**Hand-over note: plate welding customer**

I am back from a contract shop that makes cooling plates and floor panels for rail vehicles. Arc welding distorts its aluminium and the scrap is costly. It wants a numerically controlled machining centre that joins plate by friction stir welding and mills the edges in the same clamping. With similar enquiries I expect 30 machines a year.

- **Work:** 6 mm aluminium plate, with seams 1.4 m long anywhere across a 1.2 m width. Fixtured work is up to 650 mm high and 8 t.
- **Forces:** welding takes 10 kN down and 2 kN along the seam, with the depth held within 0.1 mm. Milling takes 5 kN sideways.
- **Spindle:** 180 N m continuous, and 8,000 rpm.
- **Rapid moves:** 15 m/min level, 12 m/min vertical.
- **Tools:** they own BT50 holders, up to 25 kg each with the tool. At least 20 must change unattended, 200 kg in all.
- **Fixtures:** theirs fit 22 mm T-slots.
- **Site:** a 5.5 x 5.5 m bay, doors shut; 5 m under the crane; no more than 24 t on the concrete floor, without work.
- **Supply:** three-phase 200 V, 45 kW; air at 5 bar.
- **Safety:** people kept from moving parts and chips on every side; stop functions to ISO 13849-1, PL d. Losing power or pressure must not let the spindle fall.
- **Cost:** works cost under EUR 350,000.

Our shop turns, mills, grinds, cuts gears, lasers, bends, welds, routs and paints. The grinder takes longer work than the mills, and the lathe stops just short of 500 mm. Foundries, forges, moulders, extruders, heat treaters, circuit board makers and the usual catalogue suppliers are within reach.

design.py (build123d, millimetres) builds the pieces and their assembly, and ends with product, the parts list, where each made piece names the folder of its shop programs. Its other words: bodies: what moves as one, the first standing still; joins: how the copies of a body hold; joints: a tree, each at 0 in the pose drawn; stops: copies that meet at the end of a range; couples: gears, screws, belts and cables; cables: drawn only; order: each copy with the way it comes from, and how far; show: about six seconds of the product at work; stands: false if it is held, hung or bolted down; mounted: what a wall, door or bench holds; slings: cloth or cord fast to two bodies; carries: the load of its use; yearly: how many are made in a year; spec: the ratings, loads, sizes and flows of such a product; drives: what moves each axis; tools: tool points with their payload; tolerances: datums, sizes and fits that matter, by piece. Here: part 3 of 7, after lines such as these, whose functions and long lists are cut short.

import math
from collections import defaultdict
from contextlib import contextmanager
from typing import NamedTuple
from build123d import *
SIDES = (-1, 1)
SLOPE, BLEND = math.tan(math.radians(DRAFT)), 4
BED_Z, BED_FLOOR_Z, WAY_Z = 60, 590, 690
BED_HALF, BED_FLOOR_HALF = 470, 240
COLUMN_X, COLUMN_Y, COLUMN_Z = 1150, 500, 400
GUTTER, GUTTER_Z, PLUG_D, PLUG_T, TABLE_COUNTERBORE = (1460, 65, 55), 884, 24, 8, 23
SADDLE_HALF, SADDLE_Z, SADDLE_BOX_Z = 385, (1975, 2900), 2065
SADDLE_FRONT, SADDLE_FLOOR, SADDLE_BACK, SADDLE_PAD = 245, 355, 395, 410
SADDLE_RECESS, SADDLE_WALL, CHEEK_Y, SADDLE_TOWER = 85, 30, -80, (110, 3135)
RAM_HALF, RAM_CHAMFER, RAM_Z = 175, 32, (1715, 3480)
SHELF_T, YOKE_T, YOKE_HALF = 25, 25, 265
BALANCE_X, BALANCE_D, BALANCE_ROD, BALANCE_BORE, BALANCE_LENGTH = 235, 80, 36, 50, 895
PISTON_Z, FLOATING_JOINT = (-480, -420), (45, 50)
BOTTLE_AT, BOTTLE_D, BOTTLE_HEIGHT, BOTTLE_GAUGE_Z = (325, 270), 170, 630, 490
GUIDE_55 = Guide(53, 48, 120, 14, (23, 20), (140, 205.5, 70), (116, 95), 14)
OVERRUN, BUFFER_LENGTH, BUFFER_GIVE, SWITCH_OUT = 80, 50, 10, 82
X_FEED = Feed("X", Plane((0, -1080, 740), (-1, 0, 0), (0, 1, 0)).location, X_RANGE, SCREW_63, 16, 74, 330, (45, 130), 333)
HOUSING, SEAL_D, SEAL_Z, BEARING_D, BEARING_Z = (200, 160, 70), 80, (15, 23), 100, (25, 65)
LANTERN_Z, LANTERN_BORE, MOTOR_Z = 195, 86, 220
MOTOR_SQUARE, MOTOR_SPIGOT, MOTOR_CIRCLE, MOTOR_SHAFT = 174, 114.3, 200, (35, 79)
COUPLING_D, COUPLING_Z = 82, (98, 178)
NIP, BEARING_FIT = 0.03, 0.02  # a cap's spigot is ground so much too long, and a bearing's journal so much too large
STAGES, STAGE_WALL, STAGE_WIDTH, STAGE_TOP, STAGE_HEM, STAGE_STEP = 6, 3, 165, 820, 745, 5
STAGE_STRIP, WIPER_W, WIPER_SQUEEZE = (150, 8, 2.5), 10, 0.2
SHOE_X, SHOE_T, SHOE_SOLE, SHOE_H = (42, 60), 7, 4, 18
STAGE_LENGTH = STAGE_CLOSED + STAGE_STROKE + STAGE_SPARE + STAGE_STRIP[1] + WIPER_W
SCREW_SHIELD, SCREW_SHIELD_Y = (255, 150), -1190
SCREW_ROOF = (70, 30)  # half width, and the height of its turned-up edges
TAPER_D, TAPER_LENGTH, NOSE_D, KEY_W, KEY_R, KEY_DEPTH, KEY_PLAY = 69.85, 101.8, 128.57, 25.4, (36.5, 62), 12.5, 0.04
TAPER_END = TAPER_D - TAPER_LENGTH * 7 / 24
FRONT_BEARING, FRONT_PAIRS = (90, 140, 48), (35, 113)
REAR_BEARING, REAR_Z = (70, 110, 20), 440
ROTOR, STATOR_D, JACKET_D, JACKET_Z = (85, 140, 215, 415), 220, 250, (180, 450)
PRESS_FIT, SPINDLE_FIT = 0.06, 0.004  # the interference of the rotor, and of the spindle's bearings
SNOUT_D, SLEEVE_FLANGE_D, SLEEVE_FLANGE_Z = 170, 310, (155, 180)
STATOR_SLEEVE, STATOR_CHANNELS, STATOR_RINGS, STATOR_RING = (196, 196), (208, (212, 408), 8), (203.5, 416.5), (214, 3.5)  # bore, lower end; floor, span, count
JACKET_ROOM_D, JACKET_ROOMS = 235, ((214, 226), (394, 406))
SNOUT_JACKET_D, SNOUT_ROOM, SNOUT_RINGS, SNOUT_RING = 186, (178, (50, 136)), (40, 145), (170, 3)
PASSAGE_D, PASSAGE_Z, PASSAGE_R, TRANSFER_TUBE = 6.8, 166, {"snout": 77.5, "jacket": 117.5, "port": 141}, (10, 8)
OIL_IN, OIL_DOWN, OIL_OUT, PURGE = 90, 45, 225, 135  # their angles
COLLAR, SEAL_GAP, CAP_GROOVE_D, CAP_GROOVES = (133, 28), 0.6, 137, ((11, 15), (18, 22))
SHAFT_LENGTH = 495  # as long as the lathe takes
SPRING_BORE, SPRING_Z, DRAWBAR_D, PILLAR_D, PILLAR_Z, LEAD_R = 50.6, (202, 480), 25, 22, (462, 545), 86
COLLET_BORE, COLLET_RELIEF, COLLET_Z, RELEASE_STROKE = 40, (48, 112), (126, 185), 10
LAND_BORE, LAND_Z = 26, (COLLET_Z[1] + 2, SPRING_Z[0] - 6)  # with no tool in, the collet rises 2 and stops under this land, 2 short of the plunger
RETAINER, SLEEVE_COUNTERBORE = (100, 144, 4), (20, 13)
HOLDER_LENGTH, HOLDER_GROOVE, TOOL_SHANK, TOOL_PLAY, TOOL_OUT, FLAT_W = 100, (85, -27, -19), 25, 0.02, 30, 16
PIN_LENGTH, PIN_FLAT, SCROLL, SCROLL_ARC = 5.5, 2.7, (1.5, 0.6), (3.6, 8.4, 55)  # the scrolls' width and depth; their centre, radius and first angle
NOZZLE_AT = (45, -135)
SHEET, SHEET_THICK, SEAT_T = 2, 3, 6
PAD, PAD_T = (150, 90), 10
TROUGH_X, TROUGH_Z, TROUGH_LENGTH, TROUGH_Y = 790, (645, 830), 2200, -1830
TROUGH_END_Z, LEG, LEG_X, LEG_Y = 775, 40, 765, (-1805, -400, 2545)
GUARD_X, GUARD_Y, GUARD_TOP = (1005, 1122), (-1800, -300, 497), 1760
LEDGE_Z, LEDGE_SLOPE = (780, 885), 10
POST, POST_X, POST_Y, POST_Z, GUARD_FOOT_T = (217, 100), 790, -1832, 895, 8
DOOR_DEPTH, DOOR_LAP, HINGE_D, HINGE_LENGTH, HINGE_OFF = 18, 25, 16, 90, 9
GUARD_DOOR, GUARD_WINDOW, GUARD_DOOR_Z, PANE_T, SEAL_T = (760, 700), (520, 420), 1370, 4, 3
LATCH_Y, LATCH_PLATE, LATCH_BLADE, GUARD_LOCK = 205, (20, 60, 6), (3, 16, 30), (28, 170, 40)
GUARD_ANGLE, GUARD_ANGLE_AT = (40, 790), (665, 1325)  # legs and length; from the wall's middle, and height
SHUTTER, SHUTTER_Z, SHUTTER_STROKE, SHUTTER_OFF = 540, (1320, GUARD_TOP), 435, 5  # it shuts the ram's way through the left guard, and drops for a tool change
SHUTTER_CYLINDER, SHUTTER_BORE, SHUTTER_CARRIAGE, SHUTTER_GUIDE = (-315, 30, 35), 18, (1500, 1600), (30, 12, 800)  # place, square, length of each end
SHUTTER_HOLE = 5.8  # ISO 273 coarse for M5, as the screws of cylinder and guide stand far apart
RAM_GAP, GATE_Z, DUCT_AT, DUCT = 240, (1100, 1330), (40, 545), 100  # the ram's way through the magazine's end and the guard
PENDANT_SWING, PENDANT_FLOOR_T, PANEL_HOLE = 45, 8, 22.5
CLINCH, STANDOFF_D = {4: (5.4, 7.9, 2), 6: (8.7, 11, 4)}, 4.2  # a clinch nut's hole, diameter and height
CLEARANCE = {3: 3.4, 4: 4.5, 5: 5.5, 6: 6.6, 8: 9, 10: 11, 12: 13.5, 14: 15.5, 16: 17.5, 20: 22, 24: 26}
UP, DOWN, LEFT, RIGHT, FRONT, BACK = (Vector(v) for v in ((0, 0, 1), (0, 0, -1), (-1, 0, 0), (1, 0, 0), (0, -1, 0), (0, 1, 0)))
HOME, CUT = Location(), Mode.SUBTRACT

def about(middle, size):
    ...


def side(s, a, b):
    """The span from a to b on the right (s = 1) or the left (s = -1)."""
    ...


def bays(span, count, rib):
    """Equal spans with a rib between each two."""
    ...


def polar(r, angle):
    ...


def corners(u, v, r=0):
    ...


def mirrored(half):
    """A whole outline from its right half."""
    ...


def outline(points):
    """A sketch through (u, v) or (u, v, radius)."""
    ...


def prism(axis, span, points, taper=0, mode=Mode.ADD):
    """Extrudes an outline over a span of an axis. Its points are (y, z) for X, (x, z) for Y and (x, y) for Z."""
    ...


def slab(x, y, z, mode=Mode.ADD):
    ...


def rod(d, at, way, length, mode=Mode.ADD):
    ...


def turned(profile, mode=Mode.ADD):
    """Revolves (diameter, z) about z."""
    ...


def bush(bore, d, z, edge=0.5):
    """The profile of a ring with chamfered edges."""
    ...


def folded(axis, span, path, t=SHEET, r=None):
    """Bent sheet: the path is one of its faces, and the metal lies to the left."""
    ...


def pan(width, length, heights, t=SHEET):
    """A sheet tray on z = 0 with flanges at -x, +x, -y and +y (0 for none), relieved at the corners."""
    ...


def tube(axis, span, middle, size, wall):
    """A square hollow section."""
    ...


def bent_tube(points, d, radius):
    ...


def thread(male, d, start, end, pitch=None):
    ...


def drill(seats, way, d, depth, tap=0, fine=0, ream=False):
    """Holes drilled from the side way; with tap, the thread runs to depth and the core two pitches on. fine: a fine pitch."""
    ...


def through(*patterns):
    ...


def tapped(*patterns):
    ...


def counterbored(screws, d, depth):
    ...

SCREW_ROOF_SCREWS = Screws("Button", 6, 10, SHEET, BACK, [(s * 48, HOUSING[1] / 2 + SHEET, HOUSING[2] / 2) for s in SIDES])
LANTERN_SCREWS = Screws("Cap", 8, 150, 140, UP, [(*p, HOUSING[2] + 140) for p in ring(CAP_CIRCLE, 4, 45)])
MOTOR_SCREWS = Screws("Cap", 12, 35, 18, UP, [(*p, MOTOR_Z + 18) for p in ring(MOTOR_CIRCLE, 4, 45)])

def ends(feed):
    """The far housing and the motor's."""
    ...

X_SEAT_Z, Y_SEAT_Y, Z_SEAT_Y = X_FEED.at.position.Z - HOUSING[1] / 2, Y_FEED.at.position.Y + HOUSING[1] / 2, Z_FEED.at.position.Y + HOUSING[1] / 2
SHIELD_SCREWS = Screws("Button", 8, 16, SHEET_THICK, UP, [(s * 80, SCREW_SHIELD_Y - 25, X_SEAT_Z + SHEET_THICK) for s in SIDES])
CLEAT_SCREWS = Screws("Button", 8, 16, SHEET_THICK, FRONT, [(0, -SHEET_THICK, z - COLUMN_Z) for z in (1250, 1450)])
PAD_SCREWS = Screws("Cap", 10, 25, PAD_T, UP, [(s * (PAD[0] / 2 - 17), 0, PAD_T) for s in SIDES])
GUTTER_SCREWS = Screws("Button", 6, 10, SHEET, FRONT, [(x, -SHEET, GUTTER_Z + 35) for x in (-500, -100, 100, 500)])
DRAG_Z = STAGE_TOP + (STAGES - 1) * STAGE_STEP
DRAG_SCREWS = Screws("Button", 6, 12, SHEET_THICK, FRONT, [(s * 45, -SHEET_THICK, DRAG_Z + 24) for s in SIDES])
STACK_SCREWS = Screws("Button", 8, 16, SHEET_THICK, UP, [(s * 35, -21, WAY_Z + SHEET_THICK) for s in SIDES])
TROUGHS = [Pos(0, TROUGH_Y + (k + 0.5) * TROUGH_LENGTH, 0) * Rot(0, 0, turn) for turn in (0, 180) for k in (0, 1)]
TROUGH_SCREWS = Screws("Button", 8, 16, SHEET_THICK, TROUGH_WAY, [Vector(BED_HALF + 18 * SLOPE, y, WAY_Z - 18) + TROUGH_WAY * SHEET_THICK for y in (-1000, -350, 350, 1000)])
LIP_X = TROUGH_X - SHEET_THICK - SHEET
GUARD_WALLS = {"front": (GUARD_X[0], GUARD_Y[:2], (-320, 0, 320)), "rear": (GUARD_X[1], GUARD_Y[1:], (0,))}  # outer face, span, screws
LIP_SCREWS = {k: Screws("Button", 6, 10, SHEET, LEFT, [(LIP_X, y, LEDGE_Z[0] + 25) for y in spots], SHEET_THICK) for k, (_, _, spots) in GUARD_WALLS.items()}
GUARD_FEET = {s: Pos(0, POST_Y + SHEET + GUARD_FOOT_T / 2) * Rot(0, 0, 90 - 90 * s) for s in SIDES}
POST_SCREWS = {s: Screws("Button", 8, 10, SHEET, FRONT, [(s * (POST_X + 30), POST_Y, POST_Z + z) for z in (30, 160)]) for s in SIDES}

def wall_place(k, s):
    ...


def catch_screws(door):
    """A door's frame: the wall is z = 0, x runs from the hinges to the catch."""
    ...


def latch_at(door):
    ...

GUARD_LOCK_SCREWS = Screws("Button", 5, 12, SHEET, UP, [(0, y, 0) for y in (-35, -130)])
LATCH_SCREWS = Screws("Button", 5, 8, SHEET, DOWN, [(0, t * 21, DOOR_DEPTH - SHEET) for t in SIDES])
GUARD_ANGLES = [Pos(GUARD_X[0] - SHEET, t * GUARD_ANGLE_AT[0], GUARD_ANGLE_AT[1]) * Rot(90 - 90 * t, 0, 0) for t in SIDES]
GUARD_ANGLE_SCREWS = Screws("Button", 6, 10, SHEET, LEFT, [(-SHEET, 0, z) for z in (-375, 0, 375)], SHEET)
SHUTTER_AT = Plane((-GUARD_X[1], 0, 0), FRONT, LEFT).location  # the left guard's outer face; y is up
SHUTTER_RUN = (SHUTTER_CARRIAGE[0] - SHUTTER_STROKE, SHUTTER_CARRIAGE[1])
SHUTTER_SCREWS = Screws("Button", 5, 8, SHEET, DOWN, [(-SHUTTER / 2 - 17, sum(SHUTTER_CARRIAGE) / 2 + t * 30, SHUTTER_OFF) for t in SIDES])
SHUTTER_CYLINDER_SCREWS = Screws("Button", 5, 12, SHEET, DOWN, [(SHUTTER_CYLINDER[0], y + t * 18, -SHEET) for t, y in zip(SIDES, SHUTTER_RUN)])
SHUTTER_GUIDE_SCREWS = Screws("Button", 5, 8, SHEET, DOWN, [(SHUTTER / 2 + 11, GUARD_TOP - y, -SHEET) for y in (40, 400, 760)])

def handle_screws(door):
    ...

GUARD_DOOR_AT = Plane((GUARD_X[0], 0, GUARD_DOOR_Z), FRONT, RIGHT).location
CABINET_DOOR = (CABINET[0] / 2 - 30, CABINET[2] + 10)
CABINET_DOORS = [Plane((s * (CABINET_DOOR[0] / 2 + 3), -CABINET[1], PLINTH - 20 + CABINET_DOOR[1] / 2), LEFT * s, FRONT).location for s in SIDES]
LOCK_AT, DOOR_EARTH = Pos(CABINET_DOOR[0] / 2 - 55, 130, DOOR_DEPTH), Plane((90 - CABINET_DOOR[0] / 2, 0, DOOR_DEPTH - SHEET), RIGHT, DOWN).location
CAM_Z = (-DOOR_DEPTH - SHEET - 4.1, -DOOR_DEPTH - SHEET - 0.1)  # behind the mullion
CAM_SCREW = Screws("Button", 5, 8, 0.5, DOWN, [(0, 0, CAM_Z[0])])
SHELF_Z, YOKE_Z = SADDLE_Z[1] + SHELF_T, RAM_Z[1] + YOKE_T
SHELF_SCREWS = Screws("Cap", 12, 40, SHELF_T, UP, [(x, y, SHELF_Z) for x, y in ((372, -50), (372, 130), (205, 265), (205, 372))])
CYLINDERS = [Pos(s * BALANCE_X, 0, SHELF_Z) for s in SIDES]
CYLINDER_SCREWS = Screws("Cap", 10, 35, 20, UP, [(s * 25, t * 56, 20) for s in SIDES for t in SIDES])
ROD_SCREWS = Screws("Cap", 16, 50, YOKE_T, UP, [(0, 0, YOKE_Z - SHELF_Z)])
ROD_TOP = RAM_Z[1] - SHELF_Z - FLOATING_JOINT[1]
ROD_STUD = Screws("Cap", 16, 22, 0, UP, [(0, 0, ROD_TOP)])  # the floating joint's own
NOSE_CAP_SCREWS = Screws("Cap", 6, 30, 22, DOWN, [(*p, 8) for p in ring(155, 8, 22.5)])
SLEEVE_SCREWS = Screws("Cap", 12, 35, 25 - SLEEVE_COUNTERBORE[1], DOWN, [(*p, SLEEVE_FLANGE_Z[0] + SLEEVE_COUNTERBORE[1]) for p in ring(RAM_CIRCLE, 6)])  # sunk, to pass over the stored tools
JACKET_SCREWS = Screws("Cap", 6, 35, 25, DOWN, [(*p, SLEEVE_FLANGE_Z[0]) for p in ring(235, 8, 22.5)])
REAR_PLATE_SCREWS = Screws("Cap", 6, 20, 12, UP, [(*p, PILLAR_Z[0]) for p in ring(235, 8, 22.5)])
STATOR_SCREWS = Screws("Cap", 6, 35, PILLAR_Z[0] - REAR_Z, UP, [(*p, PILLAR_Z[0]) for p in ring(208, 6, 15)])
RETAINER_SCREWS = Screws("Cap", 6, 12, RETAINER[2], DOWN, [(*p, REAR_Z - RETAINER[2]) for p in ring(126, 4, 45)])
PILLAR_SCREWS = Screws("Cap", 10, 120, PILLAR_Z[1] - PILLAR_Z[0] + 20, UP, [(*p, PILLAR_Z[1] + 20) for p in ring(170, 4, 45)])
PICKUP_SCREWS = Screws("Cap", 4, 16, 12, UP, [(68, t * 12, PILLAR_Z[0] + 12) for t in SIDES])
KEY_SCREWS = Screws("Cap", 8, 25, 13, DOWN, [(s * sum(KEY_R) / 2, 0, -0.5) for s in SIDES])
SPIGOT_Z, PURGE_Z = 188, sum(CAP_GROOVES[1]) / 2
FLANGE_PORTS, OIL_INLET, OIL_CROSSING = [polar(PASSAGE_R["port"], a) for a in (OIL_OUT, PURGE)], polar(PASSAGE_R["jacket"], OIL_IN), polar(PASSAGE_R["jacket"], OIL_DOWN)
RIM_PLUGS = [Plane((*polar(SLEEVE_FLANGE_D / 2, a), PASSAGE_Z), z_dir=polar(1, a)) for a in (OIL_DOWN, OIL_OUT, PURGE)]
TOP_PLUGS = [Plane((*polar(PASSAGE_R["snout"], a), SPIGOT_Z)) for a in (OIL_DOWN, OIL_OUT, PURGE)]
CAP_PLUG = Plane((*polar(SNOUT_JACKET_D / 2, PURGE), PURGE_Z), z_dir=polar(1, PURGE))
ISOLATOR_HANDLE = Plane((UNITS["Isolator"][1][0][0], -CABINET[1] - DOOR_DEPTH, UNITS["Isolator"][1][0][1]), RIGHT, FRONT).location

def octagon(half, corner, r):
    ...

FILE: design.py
def make_motor_plate():
    with BuildPart() as plate:
        prism("Z", (LANTERN_Z, MOTOR_Z), corners(about(0, MOTOR_SQUARE), about(0, MOTOR_SQUARE)))
        rod(MOTOR_SPIGOT, (0, 0, LANTERN_Z), UP, MOTOR_Z - LANTERN_Z, CUT)
        counterbored(LANTERN_SCREWS._replace(grip=15), 15, 12)
        drill([(x, y, MOTOR_Z) for x, y, _ in MOTOR_SCREWS.seats], UP, 12, 29, tap=True)
    return plate.part


def make_motor(feed):
    back, half = MOTOR_Z + feed.motor, MOTOR_SQUARE / 2
    with BuildPart() as motor:
        prism("Z", (MOTOR_Z, MOTOR_Z + 18), octagon(half, 6, 0))
        prism("Z", (MOTOR_Z + 18, back - 45), octagon(half - 1, 48, 0))
        turned([(0, back - 45), (130, back - 45), (120, back), (0, back)])  # the encoder's cap
        rod(MOTOR_SPIGOT - 0.03, (0, 0, MOTOR_Z), DOWN, 5)
        slab((half - 2, half + 18), (-28, 28), (back - 120, back - 60))  # keyed power and feedback sockets
        rod(MOTOR_SHAFT[0] + 0.1, (0, 0, MOTOR_Z - 5), UP, 40, CUT)
        rod(100.2, (0, 0, MOTOR_Z + 30), UP, feed.motor - 110, CUT)
        through(MOTOR_SCREWS)
    return motor.part


def make_motor_rotor(feed):
    with BuildPart() as rotor:
        rod(MOTOR_SHAFT[0], (0, 0, MOTOR_Z - MOTOR_SHAFT[1]), UP, MOTOR_SHAFT[1] + 31)
        rod(100, (0, 0, MOTOR_Z + 30.1), UP, feed.motor - 110.2)
    return rotor.part


def make_coupling():
    a, b = COUPLING_Z
    with BuildPart() as coupling:
        turned([(MOTOR_SHAFT[0], a), (COUPLING_D, a), (COUPLING_D, a + 32), (62, a + 32), (62, a + 37), (COUPLING_D, a + 37), (COUPLING_D, b - 37), (62, b - 37), (62, b - 32), (COUPLING_D, b - 32), (COUPLING_D, b), (MOTOR_SHAFT[0], b)])
        for z in ((a, a + 28), (b - 28, b)):
            slab((0, COUPLING_D), (-1, 1), z, CUT)
    return coupling.part


def screw_bearing(screw):
    return screw.journal, BEARING_D, BEARING_Z[1] - BEARING_Z[0]


def make_bearing_ring(size, outer):
    """One ring of a bearing (bore, outside, width); the rolling elements are drawn as a band on the inner ring."""
    bore, d, w = size
    low, high, mid = bore + 0.34 * (d - bore), bore + 0.7 * (d - bore), bore + 0.82 * (d - bore)
    with BuildPart() as race:
        if outer:
            turned([(high, 0), (d - 1, 0), (d, 0.5), (d, w - 0.5), (d - 1, w), (high, w), (high, 0.8 * w + 0.05), (mid + 0.1, 0.8 * w + 0.05), (mid + 0.1, 0.2 * w - 0.05), (high, 0.2 * w - 0.05)])
        else:
            turned([(bore + 1, 0), (low, 0), (low, 0.2 * w), (mid, 0.2 * w), (mid, 0.8 * w), (low, 0.8 * w), (low, w), (bore + 1, w), (bore, w - 0.5), (bore, 0.5)])
    return race.part


def make_ring(bore, d, z):
    with BuildPart() as part:
        turned(bush(bore, d, z))
    return part.part


def make_locknut(bore, d, t):
    with BuildPart() as nut:
        turned(bush(bore, d, (0, t)))
        with PolarLocations(d / 2, 4):
            Box(6, 8, 2 * t, mode=CUT)
    return nut.part


def make_buffer():
    with BuildPart() as buffer:
        turned([(0, 12), (8, 12), (8, 0), (28, 0), (28, 3 - BUFFER_LENGTH), (25, -BUFFER_LENGTH), (0, -BUFFER_LENGTH)])
    return buffer.part


def make_limit_switch():
    with BuildPart() as switch:
        rod(12, (0, 0, 25), DOWN, 25 + SWITCH_OUT)
        with BuildSketch(Plane.XY.offset(-4)):
            RegularPolygon(8.5, 6, major_radius=False)
        extrude(amount=4)
    return switch.part


def make_screw_shield():
    with BuildPart() as shield:
        folded("X", about(0, 216), [(SCREW_SHIELD_Y - 42, X_SEAT_Z), (SCREW_SHIELD_Y + SHEET_THICK, X_SEAT_Z), (SCREW_SHIELD_Y + SHEET_THICK, X_SEAT_Z + 20)], SHEET_THICK)
        prism("Y", (SCREW_SHIELD_Y, SCREW_SHIELD_Y + SHEET_THICK), corners(about(0, SCREW_SHIELD[0]), (X_SEAT_Z + 10, X_SEAT_Z + SCREW_SHIELD[1]), 4))
        through(SHIELD_SCREWS)
    return shield.part


def make_screw_roof():
    """It spans from housing to housing over the X screw, through the table's tunnel and between the nut's two pads"""
    (half, rise), z, y = SCREW_ROOF, X_SEAT_Z + HOUSING[1], X_FEED.at.position.Y
    with BuildPart() as roof:
        folded("Y", (y - HOUSING[2], y + X_FEED.span + HOUSING[2]), [(-half, z + rise), (-half, z), (half, z), (half, z + rise)], r=SHEET + 1)
        through(SCREW_ROOF_SCREWS.at(*ends(X_FEED)))
    return roof.part


def make_grease_nipple():
    with BuildPart() as nipple:
        turned([(2, -6), (8, -6), (8, 4), (5, 4), (5, 8), (6.5, 9), (6.5, 11), (4, 13), (2, 13)])
        with BuildSketch():
            RegularPolygon(5.5, 6, major_radius=False)
            Circle(1, mode=CUT)
        extrude(amount=4)
    return nipple.part


# ---------------------------------------------------------------- way covers, troughs and guards


def stage(k):
    """Half width, top and lower edge of a way cover's k-th box, counted from the bed's end."""
    return STAGE_WIDTH / 2 + k * STAGE_STEP, STAGE_TOP + k * STAGE_STEP, STAGE_HEM - 9 * k


def make_way_cover(k):
    half, top, hem = stage(k)
    with BuildPart() as box:
        folded("Y", (0, STAGE_LENGTH), mirrored([(half, hem), (half, top)]))
    return box.part


def make_way_cover_wall(k):
    """It stands on two shoes, and stands proud to catch the next box's wiper"""
    half, top, hem = stage(k)
    proud, foot = 2.5 * (k < STAGES - 1), WAY_Z + SHOE_SOLE
    with BuildPart() as wall:
        prism("Y", (STAGE_LENGTH, STAGE_LENGTH + STAGE_WALL), mirrored([(SHOE_X[0], WAY_Z + GUIDE_55.height + 2, 2), (SHOE_X[0], foot), (SHOE_X[1] + 1, foot), (half + proud, hem), (half + proud, top + proud, 4)]))
    return wall.part


def make_way_cover_shoe():
    """It slides on the way, and cushions the next box's shoe as the cover shuts"""
    x = about(0, SHOE_X[1] - SHOE_X[0])
    with BuildPart() as shoe:
        slab(x, about(0, SHOE_T), (0, SHOE_H))
        chamfer(shoe.edges().filter_by(Axis.X).group_by(Axis.Z)[0], 1)
        slab(x, about(0, STAGE_WALL), (SHOE_SOLE, SHOE_H), CUT)
    return shoe.part


def make_way_wiper(k):
    """It fills the gap to the box before, on top and down both sides, and cushions that box's wall as the cover draws out"""
    (half, top, _), (below, ridge, hem) = stage(k), stage(k - 1)
    with BuildPart() as wiper:
        prism("Y", (STAGE_STRIP[1], STAGE_STRIP[1] + WIPER_W), mirrored([(half - SHEET, hem), (half - SHEET, top - SHEET, SHEET)]))
        prism("Y", (0, STAGE_LENGTH), mirrored([(below - WIPER_SQUEEZE, hem), (below - WIPER_SQUEEZE, ridge - WIPER_SQUEEZE, 2 * SHEET)]), mode=CUT)
    return wiper.part


def make_way_cover_strip():
    with BuildPart() as strip:
        prism("Z", (-SHEET - STAGE_STRIP[2], -SHEET), corners(about(0, STAGE_STRIP[0]), (0, STAGE_STRIP[1])))
    return strip.part


def make_way_cover_end():
    half, top, hem = stage(0)
    with BuildPart() as end:
        folded("X", about(0, 120), [(-37, WAY_Z), (0, WAY_Z), (0, WAY_Z + 20)], SHEET_THICK)
        prism("Y", (-SHEET_THICK, 0), mirrored([(60, WAY_Z + 12), (half, hem), (half, top, 4)]))
        through(STACK_SCREWS)
    return end.part


def make_way_cover_bracket():
    with BuildPart() as bracket:
        folded("X", about(0, 130), [(-SHEET_THICK, DRAG_Z + 36), (-SHEET_THICK, DRAG_Z), (35, DRAG_Z)], SHEET_THICK)
        through(DRAG_SCREWS)
    return bracket.part


def make_gutter():
    with BuildPart() as gutter:
        add(Pos(0, -GUTTER[1] / 2, GUTTER_Z) * pan(*GUTTER))
        through(GUTTER_SCREWS)
    return gutter.part


def make_trough():
    wall = lambda z: (BED_HALF + (WAY_Z - z) * SLOPE, z)
    with BuildPart() as trough:
        folded("Y", about(0, TROUGH_LENGTH), [wall(WAY_Z - 2), wall(TROUGH_Z[0]), (TROUGH_X, TROUGH_Z[0]), (TROUGH_X, TROUGH_Z[1])], SHEET_THICK)
        through(TROUGH_SCREWS)
        spots = {abs((wall_place(k, 1) * Pos(p)).position.Y - TROUGHS[0].position.Y) for k, screws in LIP_SCREWS.items() for p in screws.seats}
        drill([(TROUGH_X, y, LEDGE_Z[0] + 25) for y in sorted({t * y for y in spots for t in SIDES})], RIGHT, CLINCH[6][0], SHEET_THICK + 0.5)  # the same at both ends: one trough fits all four places
    return trough.part


def make_trough_end():
    with BuildPart() as end:
        prism("Y", about(0, SHEET_THICK), [(BED_HALF + 2, TROUGH_Z[0]), (TROUGH_X, TROUGH_Z[0]), (TROUGH_X, TROUGH_END_Z, 4), (BED_HALF + 32, TROUGH_END_Z, 4), (BED_HALF + 32, STAGE_HEM - 25), (BED_HALF + 2, WAY_Z + 10)])
    return end.part


def make_square_tube(size, wall, length):
    with BuildPart() as part:
        tube("Z", (0, length), (0, 0), size, wall)
    return part.part


def make_foot_pad():
    with BuildPart() as pad:
        prism("Z", (0, PAD_T), corners(about(0, PAD[0]), about(0, PAD[1]), 8))
        through(PAD_SCREWS)
    return pad.part


def ledge_z(x):
    return LEDGE_Z[1] + (x - LIP_X - SHEET) * math.tan(math.radians(LEDGE_SLOPE))


def door_opening(at, door):
    extrude(Plane(at).offset(1) * outline(corners(about(0, door[0] - 2 * DOOR_LAP - 6), about(0, door[1] - 2 * DOOR_LAP), 15)), -SHEET - 2, mode=CUT)
    through(GUARD_LOCK_SCREWS.at(at * latch_at(door)))
    with Locations(at * latch_at(door)):
        Box(LATCH_BLADE[0] + 5, LATCH_BLADE[1] + 4, 3 * SHEET, mode=CUT)

def make_guard_wall(k, gate=False):
    x, span, _ = GUARD_WALLS[k]
    with BuildPart() as wall:
        folded("Y", about(0, span[1] - span[0]), [(LIP_X + SHEET, LEDGE_Z[0]), (LIP_X + SHEET, LEDGE_Z[1]), (x, ledge_z(x)), (x, GUARD_TOP)])
        through(LIP_SCREWS[k])
        if k == "front":
            door_opening(GUARD_DOOR_AT, GUARD_DOOR)
            tapped(GUARD_ANGLE_SCREWS.at(*GUARD_ANGLES))
        if gate:  # the ram's way to the magazine
            prism("X", about(x, 10), corners(about(sum(span) / 2, 2 * RAM_GAP), (GATE_Z[1], GUARD_TOP + 50), 30), mode=CUT)
            holes = [screws.at(wall_place(k, -1).inverse() * SHUTTER_AT) for screws in (SHUTTER_CYLINDER_SCREWS, SHUTTER_GUIDE_SCREWS)]
            drill([p for screws in holes for p in screws.seats], holes[0].way, SHUTTER_HOLE, SHEET + 0.5)
    return wall.part


def make_guard_angle():
    leg, length = GUARD_ANGLE
    with BuildPart() as angle:
        folded("Z", about(0, length), [(0, -leg / 2), (0, leg / 2), (-leg, leg / 2)])
        through(GUARD_ANGLE_SCREWS)
    return angle.part


def make_shutter():
    x, tab = SHUTTER / 2, SHUTTER_CYLINDER[0] + SHUTTER_CYLINDER[1] / 2 + 2
    with BuildPart() as shutter:
        prism("Z", (SHUTTER_OFF, SHUTTER_OFF + SHEET), corners((-x, x), SHUTTER_Z, 8))
        prism("Z", (SHUTTER_OFF, SHUTTER_OFF + SHEET), corners((tab, 0), SHUTTER_CARRIAGE, 4))
        through(SHUTTER_SCREWS)
    return shutter.part


def make_shutter_cylinder():
    (x, square, end), (low, high) = SHUTTER_CYLINDER, SHUTTER_RUN
    with BuildPart() as cylinder:
        slab(about(x, square), (low - end, high + end), (0, square))
        slab((x - 50, x), (low - 25, low + 65), (0, square - 4))  # its valve
        rod(SHUTTER_BORE + 0.1, (x, low, square / 2), BACK, high - low, CUT)
        slab((x, x + square), SHUTTER_RUN, about(square / 2, 6.1), CUT)
        tapped(SHUTTER_CYLINDER_SCREWS)
    return cylinder.part


def make_shutter_carriage():
    (x, square, _), (low, high) = SHUTTER_CYLINDER, SHUTTER_CARRIAGE
    with BuildPart() as carriage:
        rod(SHUTTER_BORE, (x, low, square / 2), BACK, high - low)
        slab((x, x + square), SHUTTER_CARRIAGE, about(square / 2, 6))
        slab((x + square / 2 + 0.1, -SHUTTER / 2 - 5), SHUTTER_CARRIAGE, (SHUTTER_OFF + SHEET, square))
        tapped(SHUTTER_SCREWS)
    return carriage.part


def make_shutter_guide():
    (width, height, length), x = SHUTTER_GUIDE, SHUTTER / 2 - 10
    with BuildPart() as guide:
        slab((x, x + width), (GUARD_TOP - length, GUARD_TOP), (0, height))
        slab((x, SHUTTER / 2 + 1), (0, GUARD_TOP), about(SHUTTER_OFF + SHEET / 2, SHEET + 0.6), CUT)
        tapped(SHUTTER_GUIDE_SCREWS)
    return guide.part


def make_guard_step():
    with BuildPart() as step:
        prism("Y", about(0, SHEET), [*[(x, ledge_z(x)) for x in GUARD_X], *[(x, GUARD_TOP) for x in GUARD_X[::-1]]])
    return step.part


def make_guard_post(s):
    height = GUARD_TOP + 3 - POST_Z
    with BuildPart() as post:
        add(Plane((s * (POST_X + POST[0] / 2), POST_Y, POST_Z + height / 2), LEFT, BACK) * pan(POST[0], height, (POST[1], POST[1], 0, POST[1])))
        through(POST_SCREWS[s])
    return post.part


def make_guard_foot():
    """It ties a guard's post to the trough's end."""
    x, top = POST_X + 55, POST_Z + 185
    with BuildPart() as foot:
        prism("Y", about(0, GUARD_FOOT_T), [(TROUGH_X, TROUGH_Z[0] + 8), (TROUGH_X + 12, TROUGH_Z[0] + 8, 3), (x, LEDGE_Z[0] - 15, 10), (x, top, 5), (POST_X + 6, top, 5), (POST_X + 6, POST_Z - 15), (TROUGH_X, POST_Z - 25)])
        tapped(POST_SCREWS[1].at(GUARD_FEET[1].inverse()))
    return foot.part


def make_guard_cleat():
    x = GUARD_X[1] - COLUMN_X
    with BuildPart() as cleat:
        folded("Z", about(0, 300), [(x + 55, 0), (x, 0), (x, -50)], SHEET_THICK)
        through(CLEAT_SCREWS.at(Pos(0, 0, -sum(p[2] for p in CLEAT_SCREWS.seats) / 2)))
    return cleat.part


def make_door(size, window=None, middle=(0, 0)):
    with BuildPart() as door:
        add(Pos(0, 0, DOOR_DEPTH) * Rot(180, 0, 0) * pan(*size, DOOR_DEPTH - 1))
        if window:
            prism("Z", (0, DOOR_DEPTH), corners(about(middle[0], window[0]), about(middle[1], window[1]), 55), mode=CUT)
            with Locations(latch_at(size) * Pos(0, 0, DOOR_DEPTH)):
                Box(LATCH_BLADE[0] + 1, LATCH_BLADE[1] + 1, 3 * SHEET, mode=CUT)
            through(LATCH_SCREWS.at(latch_at(size)))
        through(handle_screws(size))
    return door.part


def make_cabinet_door(isolator):
    with BuildPart() as door:
        add(make_door(CABINET_DOOR))
        drill([LOCK_AT.position, *[(CABINET_DOORS[0].inverse() * ISOLATOR_HANDLE).position] * isolator], UP, PANEL_HOLE, 3)
        drill([DOOR_EARTH.position], DOWN, 6, 3)
    return door.part


def make_lock():
    with BuildPart() as lock:
        turned([(10.1, -DOOR_DEPTH), (22, -DOOR_DEPTH), (22, 0), (28, 0), (28, 3), (24, 5), (14.1, 5), (14.1, -8), (10.1, -8)])
    return lock.part


def make_lock_insert():
    with BuildPart() as insert:
        turned([(0, CAM_Z[1]), (14, CAM_Z[1]), (14, -DOOR_DEPTH - 0.1), (10, -DOOR_DEPTH - 0.1), (10, -7.9), (14, -7.9), (14, -4), (0, -4)])
        slab(about(0, 8), about(0, 8), (-4, 4))  # for the key
        slab(about(0, 8), about(0, 8), (CAM_Z[0] + 0.5, CAM_Z[1]))  # for the cam
        drill([(0, 0, CAM_Z[0] + 0.5)], DOWN, CAM_SCREW.d, 9, tap=True)
    return insert.part


def make_lock_cam():
    with BuildPart() as cam:
        prism("Z", CAM_Z, corners((-10, 35), about(0, 20), 4))
        slab(about(0, 8.1), about(0, 8.1), CAM_Z, CUT)
    return cam.part


def make_pane(window):
    with BuildPart() as pane:
        prism("Z", (DOOR_DEPTH - SHEET - PANE_T, DOOR_DEPTH - SHEET), corners(about(0, window[0] + 24), about(0, window[1] + 24), 67))
    return pane.part


def make_window_seal(window):
    """It only trims the cut edge: the bead of glue under the pane is what seals."""
    with BuildPart() as seal:
        prism("Z", (DOOR_DEPTH, DOOR_DEPTH + SEAL_T), corners(about(0, window[0] + 12), about(0, window[1] + 12), 61))
        prism("Z", (DOOR_DEPTH, DOOR_DEPTH + SEAL_T), corners(about(0, window[0] - 10), about(0, window[1] - 10), 50), mode=CUT)
    return seal.part


def make_hinge_pin():
    with BuildPart() as hinge:
        rod(8, (0, -HINGE_LENGTH / 2, 0), BACK, HINGE_LENGTH)
        for t in SIDES:
            rod(HINGE_D, (0, t * HINGE_LENGTH / 2, 0), BACK * -t, 22)
            slab(about(0, HINGE_D - 2), side(t, HINGE_LENGTH / 2 - 22, HINGE_LENGTH / 2), (-HINGE_OFF, 0))
    return hinge.part


def make_hinge_knuckle():
    length = HINGE_LENGTH - 44.2
    with BuildPart() as hinge:
        rod(HINGE_D, (0, -length / 2, 0), BACK, length)
        slab((0, HINGE_OFF), about(0, length), (-5, 5))
        rod(8.1, (0, -length / 2, 0), BACK, length, CUT)
    return hinge.part


def make_door_catch():
    with BuildPart() as catch:
        slab((-9, 9), (-25, 25), (0, 4))
        slab((-9, 9), (-11, 11), (4, DOOR_DEPTH - SHEET))
        through(catch_screws((28, 0)))
    return catch.part


def make_guard_lock():
    """A spring drives its bolt into the latch, and its solenoid draws it; the bolt is left off"""
    width, length, depth = GUARD_LOCK
    with BuildPart() as lock:
        prism("Z", (-SHEET - depth, -SHEET), corners(about(0, width), (20 - length, 20), 3))
        slab(about(0, LATCH_BLADE[0] + 3), about(0, LATCH_BLADE[1] + 2), (-LATCH_BLADE[2] - 2, 0), CUT)
        tapped(GUARD_LOCK_SCREWS)
    return lock.part


def make_door_latch():
    with BuildPart() as latch:
        prism("Z", (DOOR_DEPTH, DOOR_DEPTH + LATCH_PLATE[2]), corners(about(0, LATCH_PLATE[0]), about(0, LATCH_PLATE[1]), 4))
        slab(about(0, LATCH_BLADE[0]), about(0, LATCH_BLADE[1]), (-LATCH_BLADE[2], DOOR_DEPTH))
        slab(about(0, LATCH_BLADE[0]), about(0, 8), about(10 - LATCH_BLADE[2], 8), CUT)  # for the lock's bolt
        tapped(LATCH_SCREWS)
    return latch.part


def make_door_handle():
    with BuildPart() as handle:
        bent_tube([(0, -50, DOOR_DEPTH), (0, -50, DOOR_DEPTH + 38), (0, 50, DOOR_DEPTH + 38), (0, 50, DOOR_DEPTH)], 10, 14)
        tapped(handle_screws((104, 0)))
    return handle.part


# ---------------------------------------------------------------- spindle

RELIEFS = {FRONT_BEARING[0]: (157, 163), REAR_BEARING[0]: (468, 474)}  # behind the locknuts' threads
SHAFT_STEPS = [(NOSE_D, COLLAR[1]), (COLLAR[0], 33), (104, FRONT_PAIRS[0]), *zip((FRONT_BEARING[0] + SPINDLE_FIT, FRONT_BEARING[0] - 3), RELIEFS[FRONT_BEARING[0]]), (FRONT_BEARING[0], 183), (87, ROTOR[2]), (ROTOR[0] + PRESS_FIT, REAR_Z),
               *zip((REAR_BEARING[0] + SPINDLE_FIT, REAR_BEARING[0] - 3), RELIEFS[REAR_BEARING[0]]), (REAR_BEARING[0], SHAFT_LENGTH - 1.5)]  # diameter, and where it ends
SHAFT_PROFILE = [(TAPER_D, 0), (NOSE_D - 1.6, 0), (NOSE_D, 0.8), *[p for (d, z), (after, _) in zip(SHAFT_STEPS, SHAFT_STEPS[1:]) for p in ((d, z), (after, z))], SHAFT_STEPS[-1],
                 (REAR_BEARING[0] - 3, SHAFT_LENGTH), (SPRING_BORE, SHAFT_LENGTH), (SPRING_BORE, LAND_Z[1]), (LAND_BORE, LAND_Z[1]), (LAND_BORE, LAND_Z[0]), (COLLET_BORE, LAND_Z[0]), (COLLET_BORE, (TAPER_D - COLLET_BORE) * 24 / 7)]
PRELOAD_Z = FRONT_PAIRS[1] + FRONT_BEARING[2]
SHAFT_THREADS = [thread(True, FRONT_BEARING[0], (0, 0, PRELOAD_Z - 1), (0, 0, 183), 2), thread(True, REAR_BEARING[0], (0, 0, REAR_Z + 31), (0, 0, SHAFT_LENGTH), 2)]
JACKET_SPIGOT = STATOR_D - 0.04
SPACER_Z = (FRONT_PAIRS[0] + FRONT_BEARING[2], FRONT_PAIRS[1])
SLEEVE_PROFILE = [(FRONT_BEARING[1] + 1.6, 30), (SNOUT_D - 1, 30), (SNOUT_D, 30.5), (SNOUT_D, SLEEVE_FLANGE_Z[0]), (SLEEVE_FLANGE_D - 2, SLEEVE_FLANGE_Z[0]), (SLEEVE_FLANGE_D, SLEEVE_FLANGE_Z[0] + 1),
                  (SLEEVE_FLANGE_D, JACKET_Z[0] - 1), (SLEEVE_FLANGE_D - 2, JACKET_Z[0]), (JACKET_SPIGOT, JACKET_Z[0]), (JACKET_SPIGOT, SPIGOT_Z - 1), (STATOR_D - 2, SPIGOT_Z), (126, SPIGOT_Z), (126, PRELOAD_Z),
                  (FRONT_BEARING[1], PRELOAD_Z), (FRONT_BEARING[1], 30.8)]
CAP_BORES = (round(NOSE_D + SEAL_GAP, 1), COLLAR[0] + SEAL_GAP)
NOSE_CAP_PROFILE = [(CAP_BORES[0], 8), (SNOUT_JACKET_D - 3, 8), (SNOUT_JACKET_D, 9.5), (SNOUT_JACKET_D, 29.5), (SNOUT_JACKET_D - 1, 30), (FRONT_BEARING[1] - 0.05, 30), (FRONT_BEARING[1] - 0.05, 34.5),
                    (FRONT_BEARING[1] - 1, FRONT_PAIRS[0] + NIP), (CAP_BORES[1], FRONT_PAIRS[0] + NIP), (CAP_BORES[1], COLLAR[1] - 0.5), (CAP_BORES[0], COLLAR[1] - 0.5)]
SNOUT_JACKET_PROFILE = bush(SNOUT_D + 0.1, SNOUT_JACKET_D, (30, SLEEVE_FLANGE_Z[0] - 0.1), 1)
SNOUT_RECESSES = [SNOUT_ROOM, *[(SNOUT_D + 1.6 * SNOUT_RING[1], about(z, 4)) for z in SNOUT_RINGS]]
JACKET_PROFILE = bush(STATOR_D, JACKET_D, JACKET_Z, 1)
REAR_PLATE_PROFILE = [(REAR_BEARING[1], REAR_Z + 0.5), (REAR_BEARING[1] + 1, REAR_Z), (STATOR_D - 2, REAR_Z), (JACKET_SPIGOT, REAR_Z + 1), (JACKET_SPIGOT, JACKET_Z[1]), (JACKET_D - 2, JACKET_Z[1]), (JACKET_D - 1, JACKET_Z[1] + 0.5),
                      (JACKET_D - 1, PILLAR_Z[0] - 1), (JACKET_D - 3, PILLAR_Z[0]), (RETAINER[0], PILLAR_Z[0]), (RETAINER[0], REAR_Z + REAR_BEARING[2]), (REAR_BEARING[1], REAR_Z + REAR_BEARING[2])]
INNER_SPACER, OUTER_SPACER = bush(FRONT_BEARING[0] + 0.1, 104, SPACER_Z), bush(127, FRONT_BEARING[1] - 0.1, SPACER_Z)
DRAWBAR_PROFILE = [(0, 158), (14, 158), (16, 159), (16, 185), (DRAWBAR_D, 185), (DRAWBAR_D, SPRING_Z[1] - 14), (24, SPRING_Z[1] - 14), (24, 533), (20, 535), (0, 535)]
DRAWBAR_THREADS = [thread(True, 16, (0, 0, 158), (0, 0, 182), 1.5), thread(True, 24, (0, 0, SPRING_Z[1] - 10), (0, 0, 533), 1.5)]
DRAWBAR_NUT_Z = (SPRING_Z[1], SPRING_Z[1] + 30)
DRAWBAR_NUT, SPRING_SEAT, PILLAR = bush(24, SPRING_BORE - 0.1, DRAWBAR_NUT_Z), bush(25.5, SPRING_BORE - 0.5, (SPRING_Z[0] - 6, SPRING_Z[0])), bush(CLEARANCE[10], PILLAR_D, PILLAR_Z)
COLLET_KNOCK = TAPER_LENGTH + 45 + RELEASE_STROKE + 0.2  # once its fingers are open, the collet knocks the pull stud out
TOOL_TIP, LOCK_Z, TOOL_FLAT = -HOLDER_LENGTH - TOOL_OUT, -75, 11.5
TOOL_PROFILE = [(0, TOOL_TIP), (4.5, TOOL_TIP), (7, TOOL_TIP + PIN_LENGTH), (20, TOOL_TIP + PIN_LENGTH), (20, TOOL_TIP + 18), (TOOL_SHANK - TOOL_PLAY, TOOL_TIP + 24), (TOOL_SHANK - TOOL_PLAY, -46), (TOOL_SHANK - 2, -45), (0, -45)]


def make_spindle_shaft():
    with BuildPart() as shaft:
        turned(SHAFT_PROFILE)
        rod(COLLET_RELIEF[0], (0, 0, COLLET_RELIEF[1]), UP, COLLET_Z[0] - COLLET_RELIEF[1], CUT)  # here the collet's fingers spring open
        slab(about(0, NOSE_D + 2), about(0, KEY_W), (0, KEY_DEPTH), CUT)
        tapped(KEY_SCREWS)
    return shaft.part


def make_drive_key():
    with BuildPart() as key:
        slab(KEY_R, about(0, KEY_W - KEY_PLAY), (-KEY_DEPTH, KEY_DEPTH))
        chamfer(key.edges().filter_by(Axis.X).group_by(Axis.Z)[0], 1)
        counterbored(KEY_SCREWS._replace(seats=KEY_SCREWS.seats[1:]), 15, 14)
    return key.part


def recesses(*rooms):
    """Turned grooves in a bore: (diameter, span along z) for each."""
    for d, (a, b) in rooms:
        rod(d, (0, 0, a), UP, b - a, CUT)


def passage(mouth, depth):
    """A drilled way for oil or air, whose mouth is tapped for a plug."""
    drill([mouth.origin], mouth.z_dir, PASSAGE_D, depth)
    drill([mouth.origin], mouth.z_dir, 8, 8, tap=True)


def transfer(at, way, depth):
    """A way for oil across a joint, with a seat for half of the tube that seals it."""
    drill([at], way, PASSAGE_D, depth)
    drill([at], way, TRANSFER_TUBE[0], TRANSFER_TUBE[1] / 2)


def make_spindle_sleeve():
    snout_r, outlet_z = PASSAGE_R["snout"], SNOUT_ROOM[1][1] - 6
    with BuildPart() as sleeve:
        turned(SLEEVE_PROFILE)
        tapped(NOSE_CAP_SCREWS)
        through(JACKET_SCREWS)
        counterbored(SLEEVE_SCREWS, *SLEEVE_COUNTERBORE)
        drill([(*NOZZLE_AT, SLEEVE_FLANGE_Z[0])], DOWN, 12, 29, tap=True)
        for rim, top, end in zip(RIM_PLUGS, TOP_PLUGS, (outlet_z - 2, outlet_z - 2, SLEEVE_PROFILE[0][1])):
            passage(rim, SLEEVE_FLANGE_D / 2 - snout_r + 1)
            passage(top, SPIGOT_Z - end)
        for a in (OIL_DOWN, OIL_OUT):
            drill([(*polar(SNOUT_D / 2, a), outlet_z)], Vector(polar(1, a)), 6, SNOUT_D / 2 - snout_r - 1)
        transfer((*OIL_CROSSING, JACKET_Z[0]), UP, JACKET_Z[0] - PASSAGE_Z - 1)
        drill([(*p, JACKET_Z[0]) for p in FLANGE_PORTS], UP, 8, 10, tap=True, fine=1)
    return sleeve.part


def make_snout_jacket():
    with BuildPart() as jacket:
        turned(SNOUT_JACKET_PROFILE)
        recesses(*SNOUT_RECESSES)
    return jacket.part


def make_hose_fitting():
    with BuildPart() as fitting:
        turned([(6, -6), (8, -6), (8, 0), (13, 0), (13, 8), (9, 8), (9, 24), (6, 24)])
    return fitting.part


def make_o_ring(bore, cord):
    with BuildPart() as seal:
        Torus((bore + cord) / 2, cord / 2)
    return seal.part


def make_nose_cap():
    with BuildPart() as cap:
        turned(NOSE_CAP_PROFILE)
        recesses(*[(CAP_GROOVE_D, z) for z in CAP_GROOVES])
        through(NOSE_CAP_SCREWS)
        passage(CAP_PLUG, (SNOUT_JACKET_D - CAP_GROOVE_D) / 2)
        drill([(*polar(PASSAGE_R["snout"], PURGE), 30)], UP, 5, 29 - PURGE_Z)
    return cap.part


def make_motor_jacket():
    with BuildPart() as jacket:
        turned(JACKET_PROFILE)
        recesses(*[(JACKET_ROOM_D, z) for z in JACKET_ROOMS])
        tapped(JACKET_SCREWS, REAR_PLATE_SCREWS)
        transfer((*OIL_CROSSING, JACKET_Z[0]), DOWN, sum(JACKET_ROOMS[0]) / 2 - JACKET_Z[0])
        transfer((*OIL_INLET, JACKET_Z[1]), UP, JACKET_Z[1] - sum(JACKET_ROOMS[1]) / 2)
    return jacket.part


def make_rear_bearing_plate():
    with BuildPart() as plate:
        turned(REAR_PLATE_PROFILE)
        through(REAR_PLATE_SCREWS, STATOR_SCREWS)
        tapped(PICKUP_SCREWS, RETAINER_SCREWS)
        drill([(x, y, PILLAR_Z[0]) for x, y, _ in PILLAR_SCREWS.seats], UP, 10, 25, tap=True)
        drill([(0, -LEAD_R, PILLAR_Z[0])], UP, 30, 23)  # for the stator's leads
        drill([(*OIL_INLET, PILLAR_Z[0])], UP, 8, 10, tap=True, fine=1)
        drill([(*OIL_INLET, JACKET_Z[1])], DOWN, TRANSFER_TUBE[0], TRANSFER_TUBE[1] / 2)
    return plate.part


def make_bearing_retainer():
    with BuildPart() as retainer:
        rod(RETAINER[1], (0, 0, REAR_Z), DOWN, RETAINER[2])
        rod(RETAINER[0], (0, 0, REAR_Z), DOWN, RETAINER[2], CUT)
        through(RETAINER_SCREWS)
    return retainer.part


def make_drawbar():
    with BuildPart() as drawbar:
        turned(DRAWBAR_PROFILE)
        drill([(12, 0, 528)], RIGHT, 6, 25)  # for a tommy bar
    return drawbar.part


def make_drawbar_nut():
    with BuildPart() as nut:
        turned(DRAWBAR_NUT)
        for way in (LEFT, RIGHT):  # for a hook spanner
            drill([way * SPRING_BORE / 2 + UP * (DRAWBAR_NUT_Z[1] - 7)], way, 6, 7)
    return nut.part


def make_turned(profile):
    with BuildPart() as part:
        turned(profile)
    return part.part


def make_spindle_stator():
    """It comes in its cooling sleeve. The oil goes round each channel, and on to the next through a notch in the land."""
    bore, (a, b), (inside, low), (floor, span, count) = ROTOR[1] + 1, (ROTOR[2] + 10, ROTOR[3] - 10), STATOR_SLEEVE, STATOR_CHANNELS
    channels, seal = bays(span, count, 4), STATOR_D - 1.6 * STATOR_RING[1]
    with BuildPart() as stator:
        turned([(bore, a), (150, a), (150, a - 26), (158, a - 30), (186, a - 30), (192, a - 26), (192, a), (inside, a), (inside, low), (STATOR_D - 2, low), (JACKET_SPIGOT, low + 1), (JACKET_SPIGOT, REAR_Z),
                (inside, REAR_Z), (inside, b), (192, b), (192, b + 26), (186, b + 30), (158, b + 30), (150, b + 26), (150, b), (bore, b)])
        for d, z in [*[(floor, z) for z in channels], *[(seal, about(z, 5)) for z in STATOR_RINGS]]:
            turned(bush(d, STATOR_D + 4, z, 0.2), CUT)
        for k, (below, above) in enumerate(zip(channels, channels[1:])):
            slab(side(SIDES[k % 2], floor / 2 + 1, STATOR_D), about(0, STATOR_D), (below[1] - 1, above[0] + 1), CUT)
        tapped(STATOR_SCREWS)
    return stator.part


def make_disc_springs():
    count = 34
    pitch = (SPRING_Z[1] - SPRING_Z[0] - 6) / count
    zigzag = lambda outer, inner: [(outer if k % 2 else inner, SPRING_Z[0] + 3 + k * pitch) for k in range(count + 1)]
    with BuildPart() as stack:
        turned([(25.4, SPRING_Z[0]), (34, SPRING_Z[0]), *zigzag(50, 34), (34, SPRING_Z[1]), (25.4, SPRING_Z[1]), *zigzag(41, 25.4)[::-1]])
    return stack.part


def make_collet():
    (low, high), d, knock = COLLET_Z, COLLET_BORE - 0.1, COLLET_KNOCK
    with BuildPart() as collet:
        turned([(25, low), (d, low), (d, low + RELEASE_STROKE), (33, low + 15), (33, high - 11), (d, high - 7), (d, high), (16.5, high), (16.5, 180), (16, 180), (16, knock), (23.2, knock), (23.2, 136.8), (22, 136.8), (22, 132)])
        with PolarLocations(0, 2, angular_range=180):
            with Locations((0, 0, low)):
                Box(44, 2, 50, mode=CUT)
    return collet.part


def make_encoder_wheel():
    z = REAR_Z + REAR_BEARING[2]
    with BuildPart() as wheel:
        turned([(REAR_BEARING[0], z), (82, z), (82, z + 4), (103, z + 4), (103, z + 12), (REAR_BEARING[0], z + 12)])
    return wheel.part


def make_encoder_head():
    with BuildPart() as head:
        slab((51.8, 78), (-18, 18), (PILLAR_Z[0], PILLAR_Z[0] + 12))
        through(PICKUP_SCREWS)
    return head.part


def make_release_cylinder():
    z = PILLAR_Z[1]
    with BuildPart() as cylinder:
        turned([(0, z - 6), (30, z - 6), (30, z), (200, z), (200, z + 20), (140, z + 20), (140, z + 92), (134, z + 95), (40, z + 95), (40, z + 125), (0, z + 125)])
        through(PILLAR_SCREWS._replace(grip=20))
    return cylinder.part


def make_tool_holder():
    groove, low, high = HOLDER_GROOVE
    with BuildPart() as holder:
        turned([(0, -45), (TOOL_SHANK, -45), (TOOL_SHANK, -HOLDER_LENGTH), (55, -HOLDER_LENGTH), (63, 6 - HOLDER_LENGTH), (63, -38), (100, -38), (100, low), (groove, low), (groove, high), (100, high), (100, -3),
                (TAPER_D, -3), (TAPER_D, 0), (TAPER_END, TAPER_LENGTH), (38, TAPER_LENGTH), (38, 111.8), (17, 111.8), (17, 136.8), (23, 136.8), (23, 144), (18, 146.8), (0, 146.8)])
        for s in SIDES:
            slab(side(s, 35.4, 55), about(0, KEY_W + 0.3), (-31, 0), CUT)
        rod(12, (0, 0, LOCK_Z), FRONT, 40, CUT)
    return holder.part


def scroll(turn):
    """The middle line of a scroll in the tool's shoulder, from outside its rim to the pin."""
    x, r, start = SCROLL_ARC
    return Pos(0, 0, TOOL_TIP + PIN_LENGTH) * Rot(0, 0, turn) * Edge.make_circle(r, Plane((x, 0)), start, 180)


def make_welding_tool():
    """It stands square to the work and turns clockwise from above: three scrolls sweep the softened metal in under the shoulder, and the pin's flats stir it."""
    with BuildPart() as tool:
        turned(TOOL_PROFILE)
        slab((-15, 15), (-15, -TOOL_FLAT), about(LOCK_Z, FLAT_W), CUT)
        with BuildSketch(Plane.XY.offset(TOOL_TIP + PIN_LENGTH)):
            with PolarLocations(0, 3):
                SlotArc(Pos(0, 0, -TOOL_TIP - PIN_LENGTH) * scroll(0), SCROLL[0])
        extrude(amount=SCROLL[1], mode=CUT)
        with Locations((0, 0, TOOL_TIP)), PolarLocations(PIN_FLAT, 3):
            Box(2, 8, PIN_LENGTH, align=(Align.MIN, Align.CENTER, Align.MIN), mode=CUT)
    return tool.part


def make_air_nozzle():
    z = SLEEVE_FLANGE_Z[0]
    with BuildPart() as nozzle:
        turned([(4, z + 16), (12, z + 16), (12, z), (18, z), (18, z - 14), (12, z - 14), (12, -50), (22, -54), (22, -72), (8, -88), (4, -88)])
    return nozzle.part


# ---------------------------------------------------------------- head


def make_saddle_shelf():
    with BuildPart() as shelf:
        prism("Z", (SADDLE_Z[1], SHELF_Z), corners((RAM_HALF + 5, SADDLE_HALF - 1), (CHEEK_Y, SADDLE_BACK - 3), 5))
        rod(BALANCE_D + 2, (BALANCE_X, 0, SADDLE_Z[1]), UP, SHELF_T, CUT)
        through(SHELF_SCREWS)
        drill([(x, y, SHELF_Z) for x, y, _ in CYLINDER_SCREWS.at(CYLINDERS[1]).seats], UP, 10, SHELF_T + 3, tap=True)
        drill([(*BOTTLE_AT, SHELF_Z)], UP, 24, SHELF_T + 6, tap=True)
    return shelf.part


def make_balance_cylinder():
    with BuildPart() as cylinder:
        rod(BALANCE_D, (0, 0, 0), DOWN, BALANCE_LENGTH)
        prism("Z", (0, 20), corners((-40, 40), (-70, 70), 8))
        rod(66, (0, 0, 20), UP, 25)
        rod(BALANCE_BORE + 0.1, (0, 0, -15), DOWN, BALANCE_LENGTH - 35, CUT)
        rod(BALANCE_ROD + 0.1, (0, 0, -15), UP, 60, CUT)
        through(CYLINDER_SCREWS)
    return cylinder.part


def make_balance_rod():
    with BuildPart() as piston:
        rod(BALANCE_BORE, (0, 0, PISTON_Z[0]), UP, PISTON_Z[1] - PISTON_Z[0])
        rod(BALANCE_ROD, (0, 0, PISTON_Z[1]), UP, ROD_TOP - PISTON_Z[1])
        tapped(ROD_STUD)
    return piston.part


def make_floating_joint():
    """It lets the rod find its own line under the yoke; its ball and thrust plates are left off"""
    (d, height), end = FLOATING_JOINT, ROD_TOP - ROD_STUD.length
    with BuildPart() as link:
        turned([(0, end), (ROD_STUD.d, end), (ROD_STUD.d, ROD_TOP), (28, ROD_TOP), (28, ROD_TOP + 8), (d, ROD_TOP + 10), (d, ROD_TOP + height - 12), (34, ROD_TOP + height - 10), (34, ROD_TOP + height), (0, ROD_TOP + height)])
        tapped(ROD_SCREWS)
    return link.part


def make_accumulator():
    r = BOTTLE_D / 2
    with BuildPart() as bottle:
        revolve(Plane.XZ * outline([(0, -SHELF_T), (12, -SHELF_T), (12, 0), (28, 0), (28, 30), (r, 60, 25), (r, BOTTLE_HEIGHT, r - 15), (0, BOTTLE_HEIGHT)]), Axis.Z)
        rod(36, (0, 0, BOTTLE_GAUGE_Z), FRONT, r + 5)
        rod(12, (0, -r - 5, BOTTLE_GAUGE_Z), BACK, 18, CUT)
    return bottle.part


def make_gauge(d):
    with BuildPart() as gauge:
        turned([(0, -12), (12, -12), (12, 0), (d - 30, 0), (d, 8), (d, 30), (d - 12, 30), (d - 12, 26), (0, 26)])
        with Locations(Pos(0, 0, 26) * Rot(0, 0, 35)):
            Box(0.7 * d, 0.08 * d, 5)  # its hand
    return gauge.part
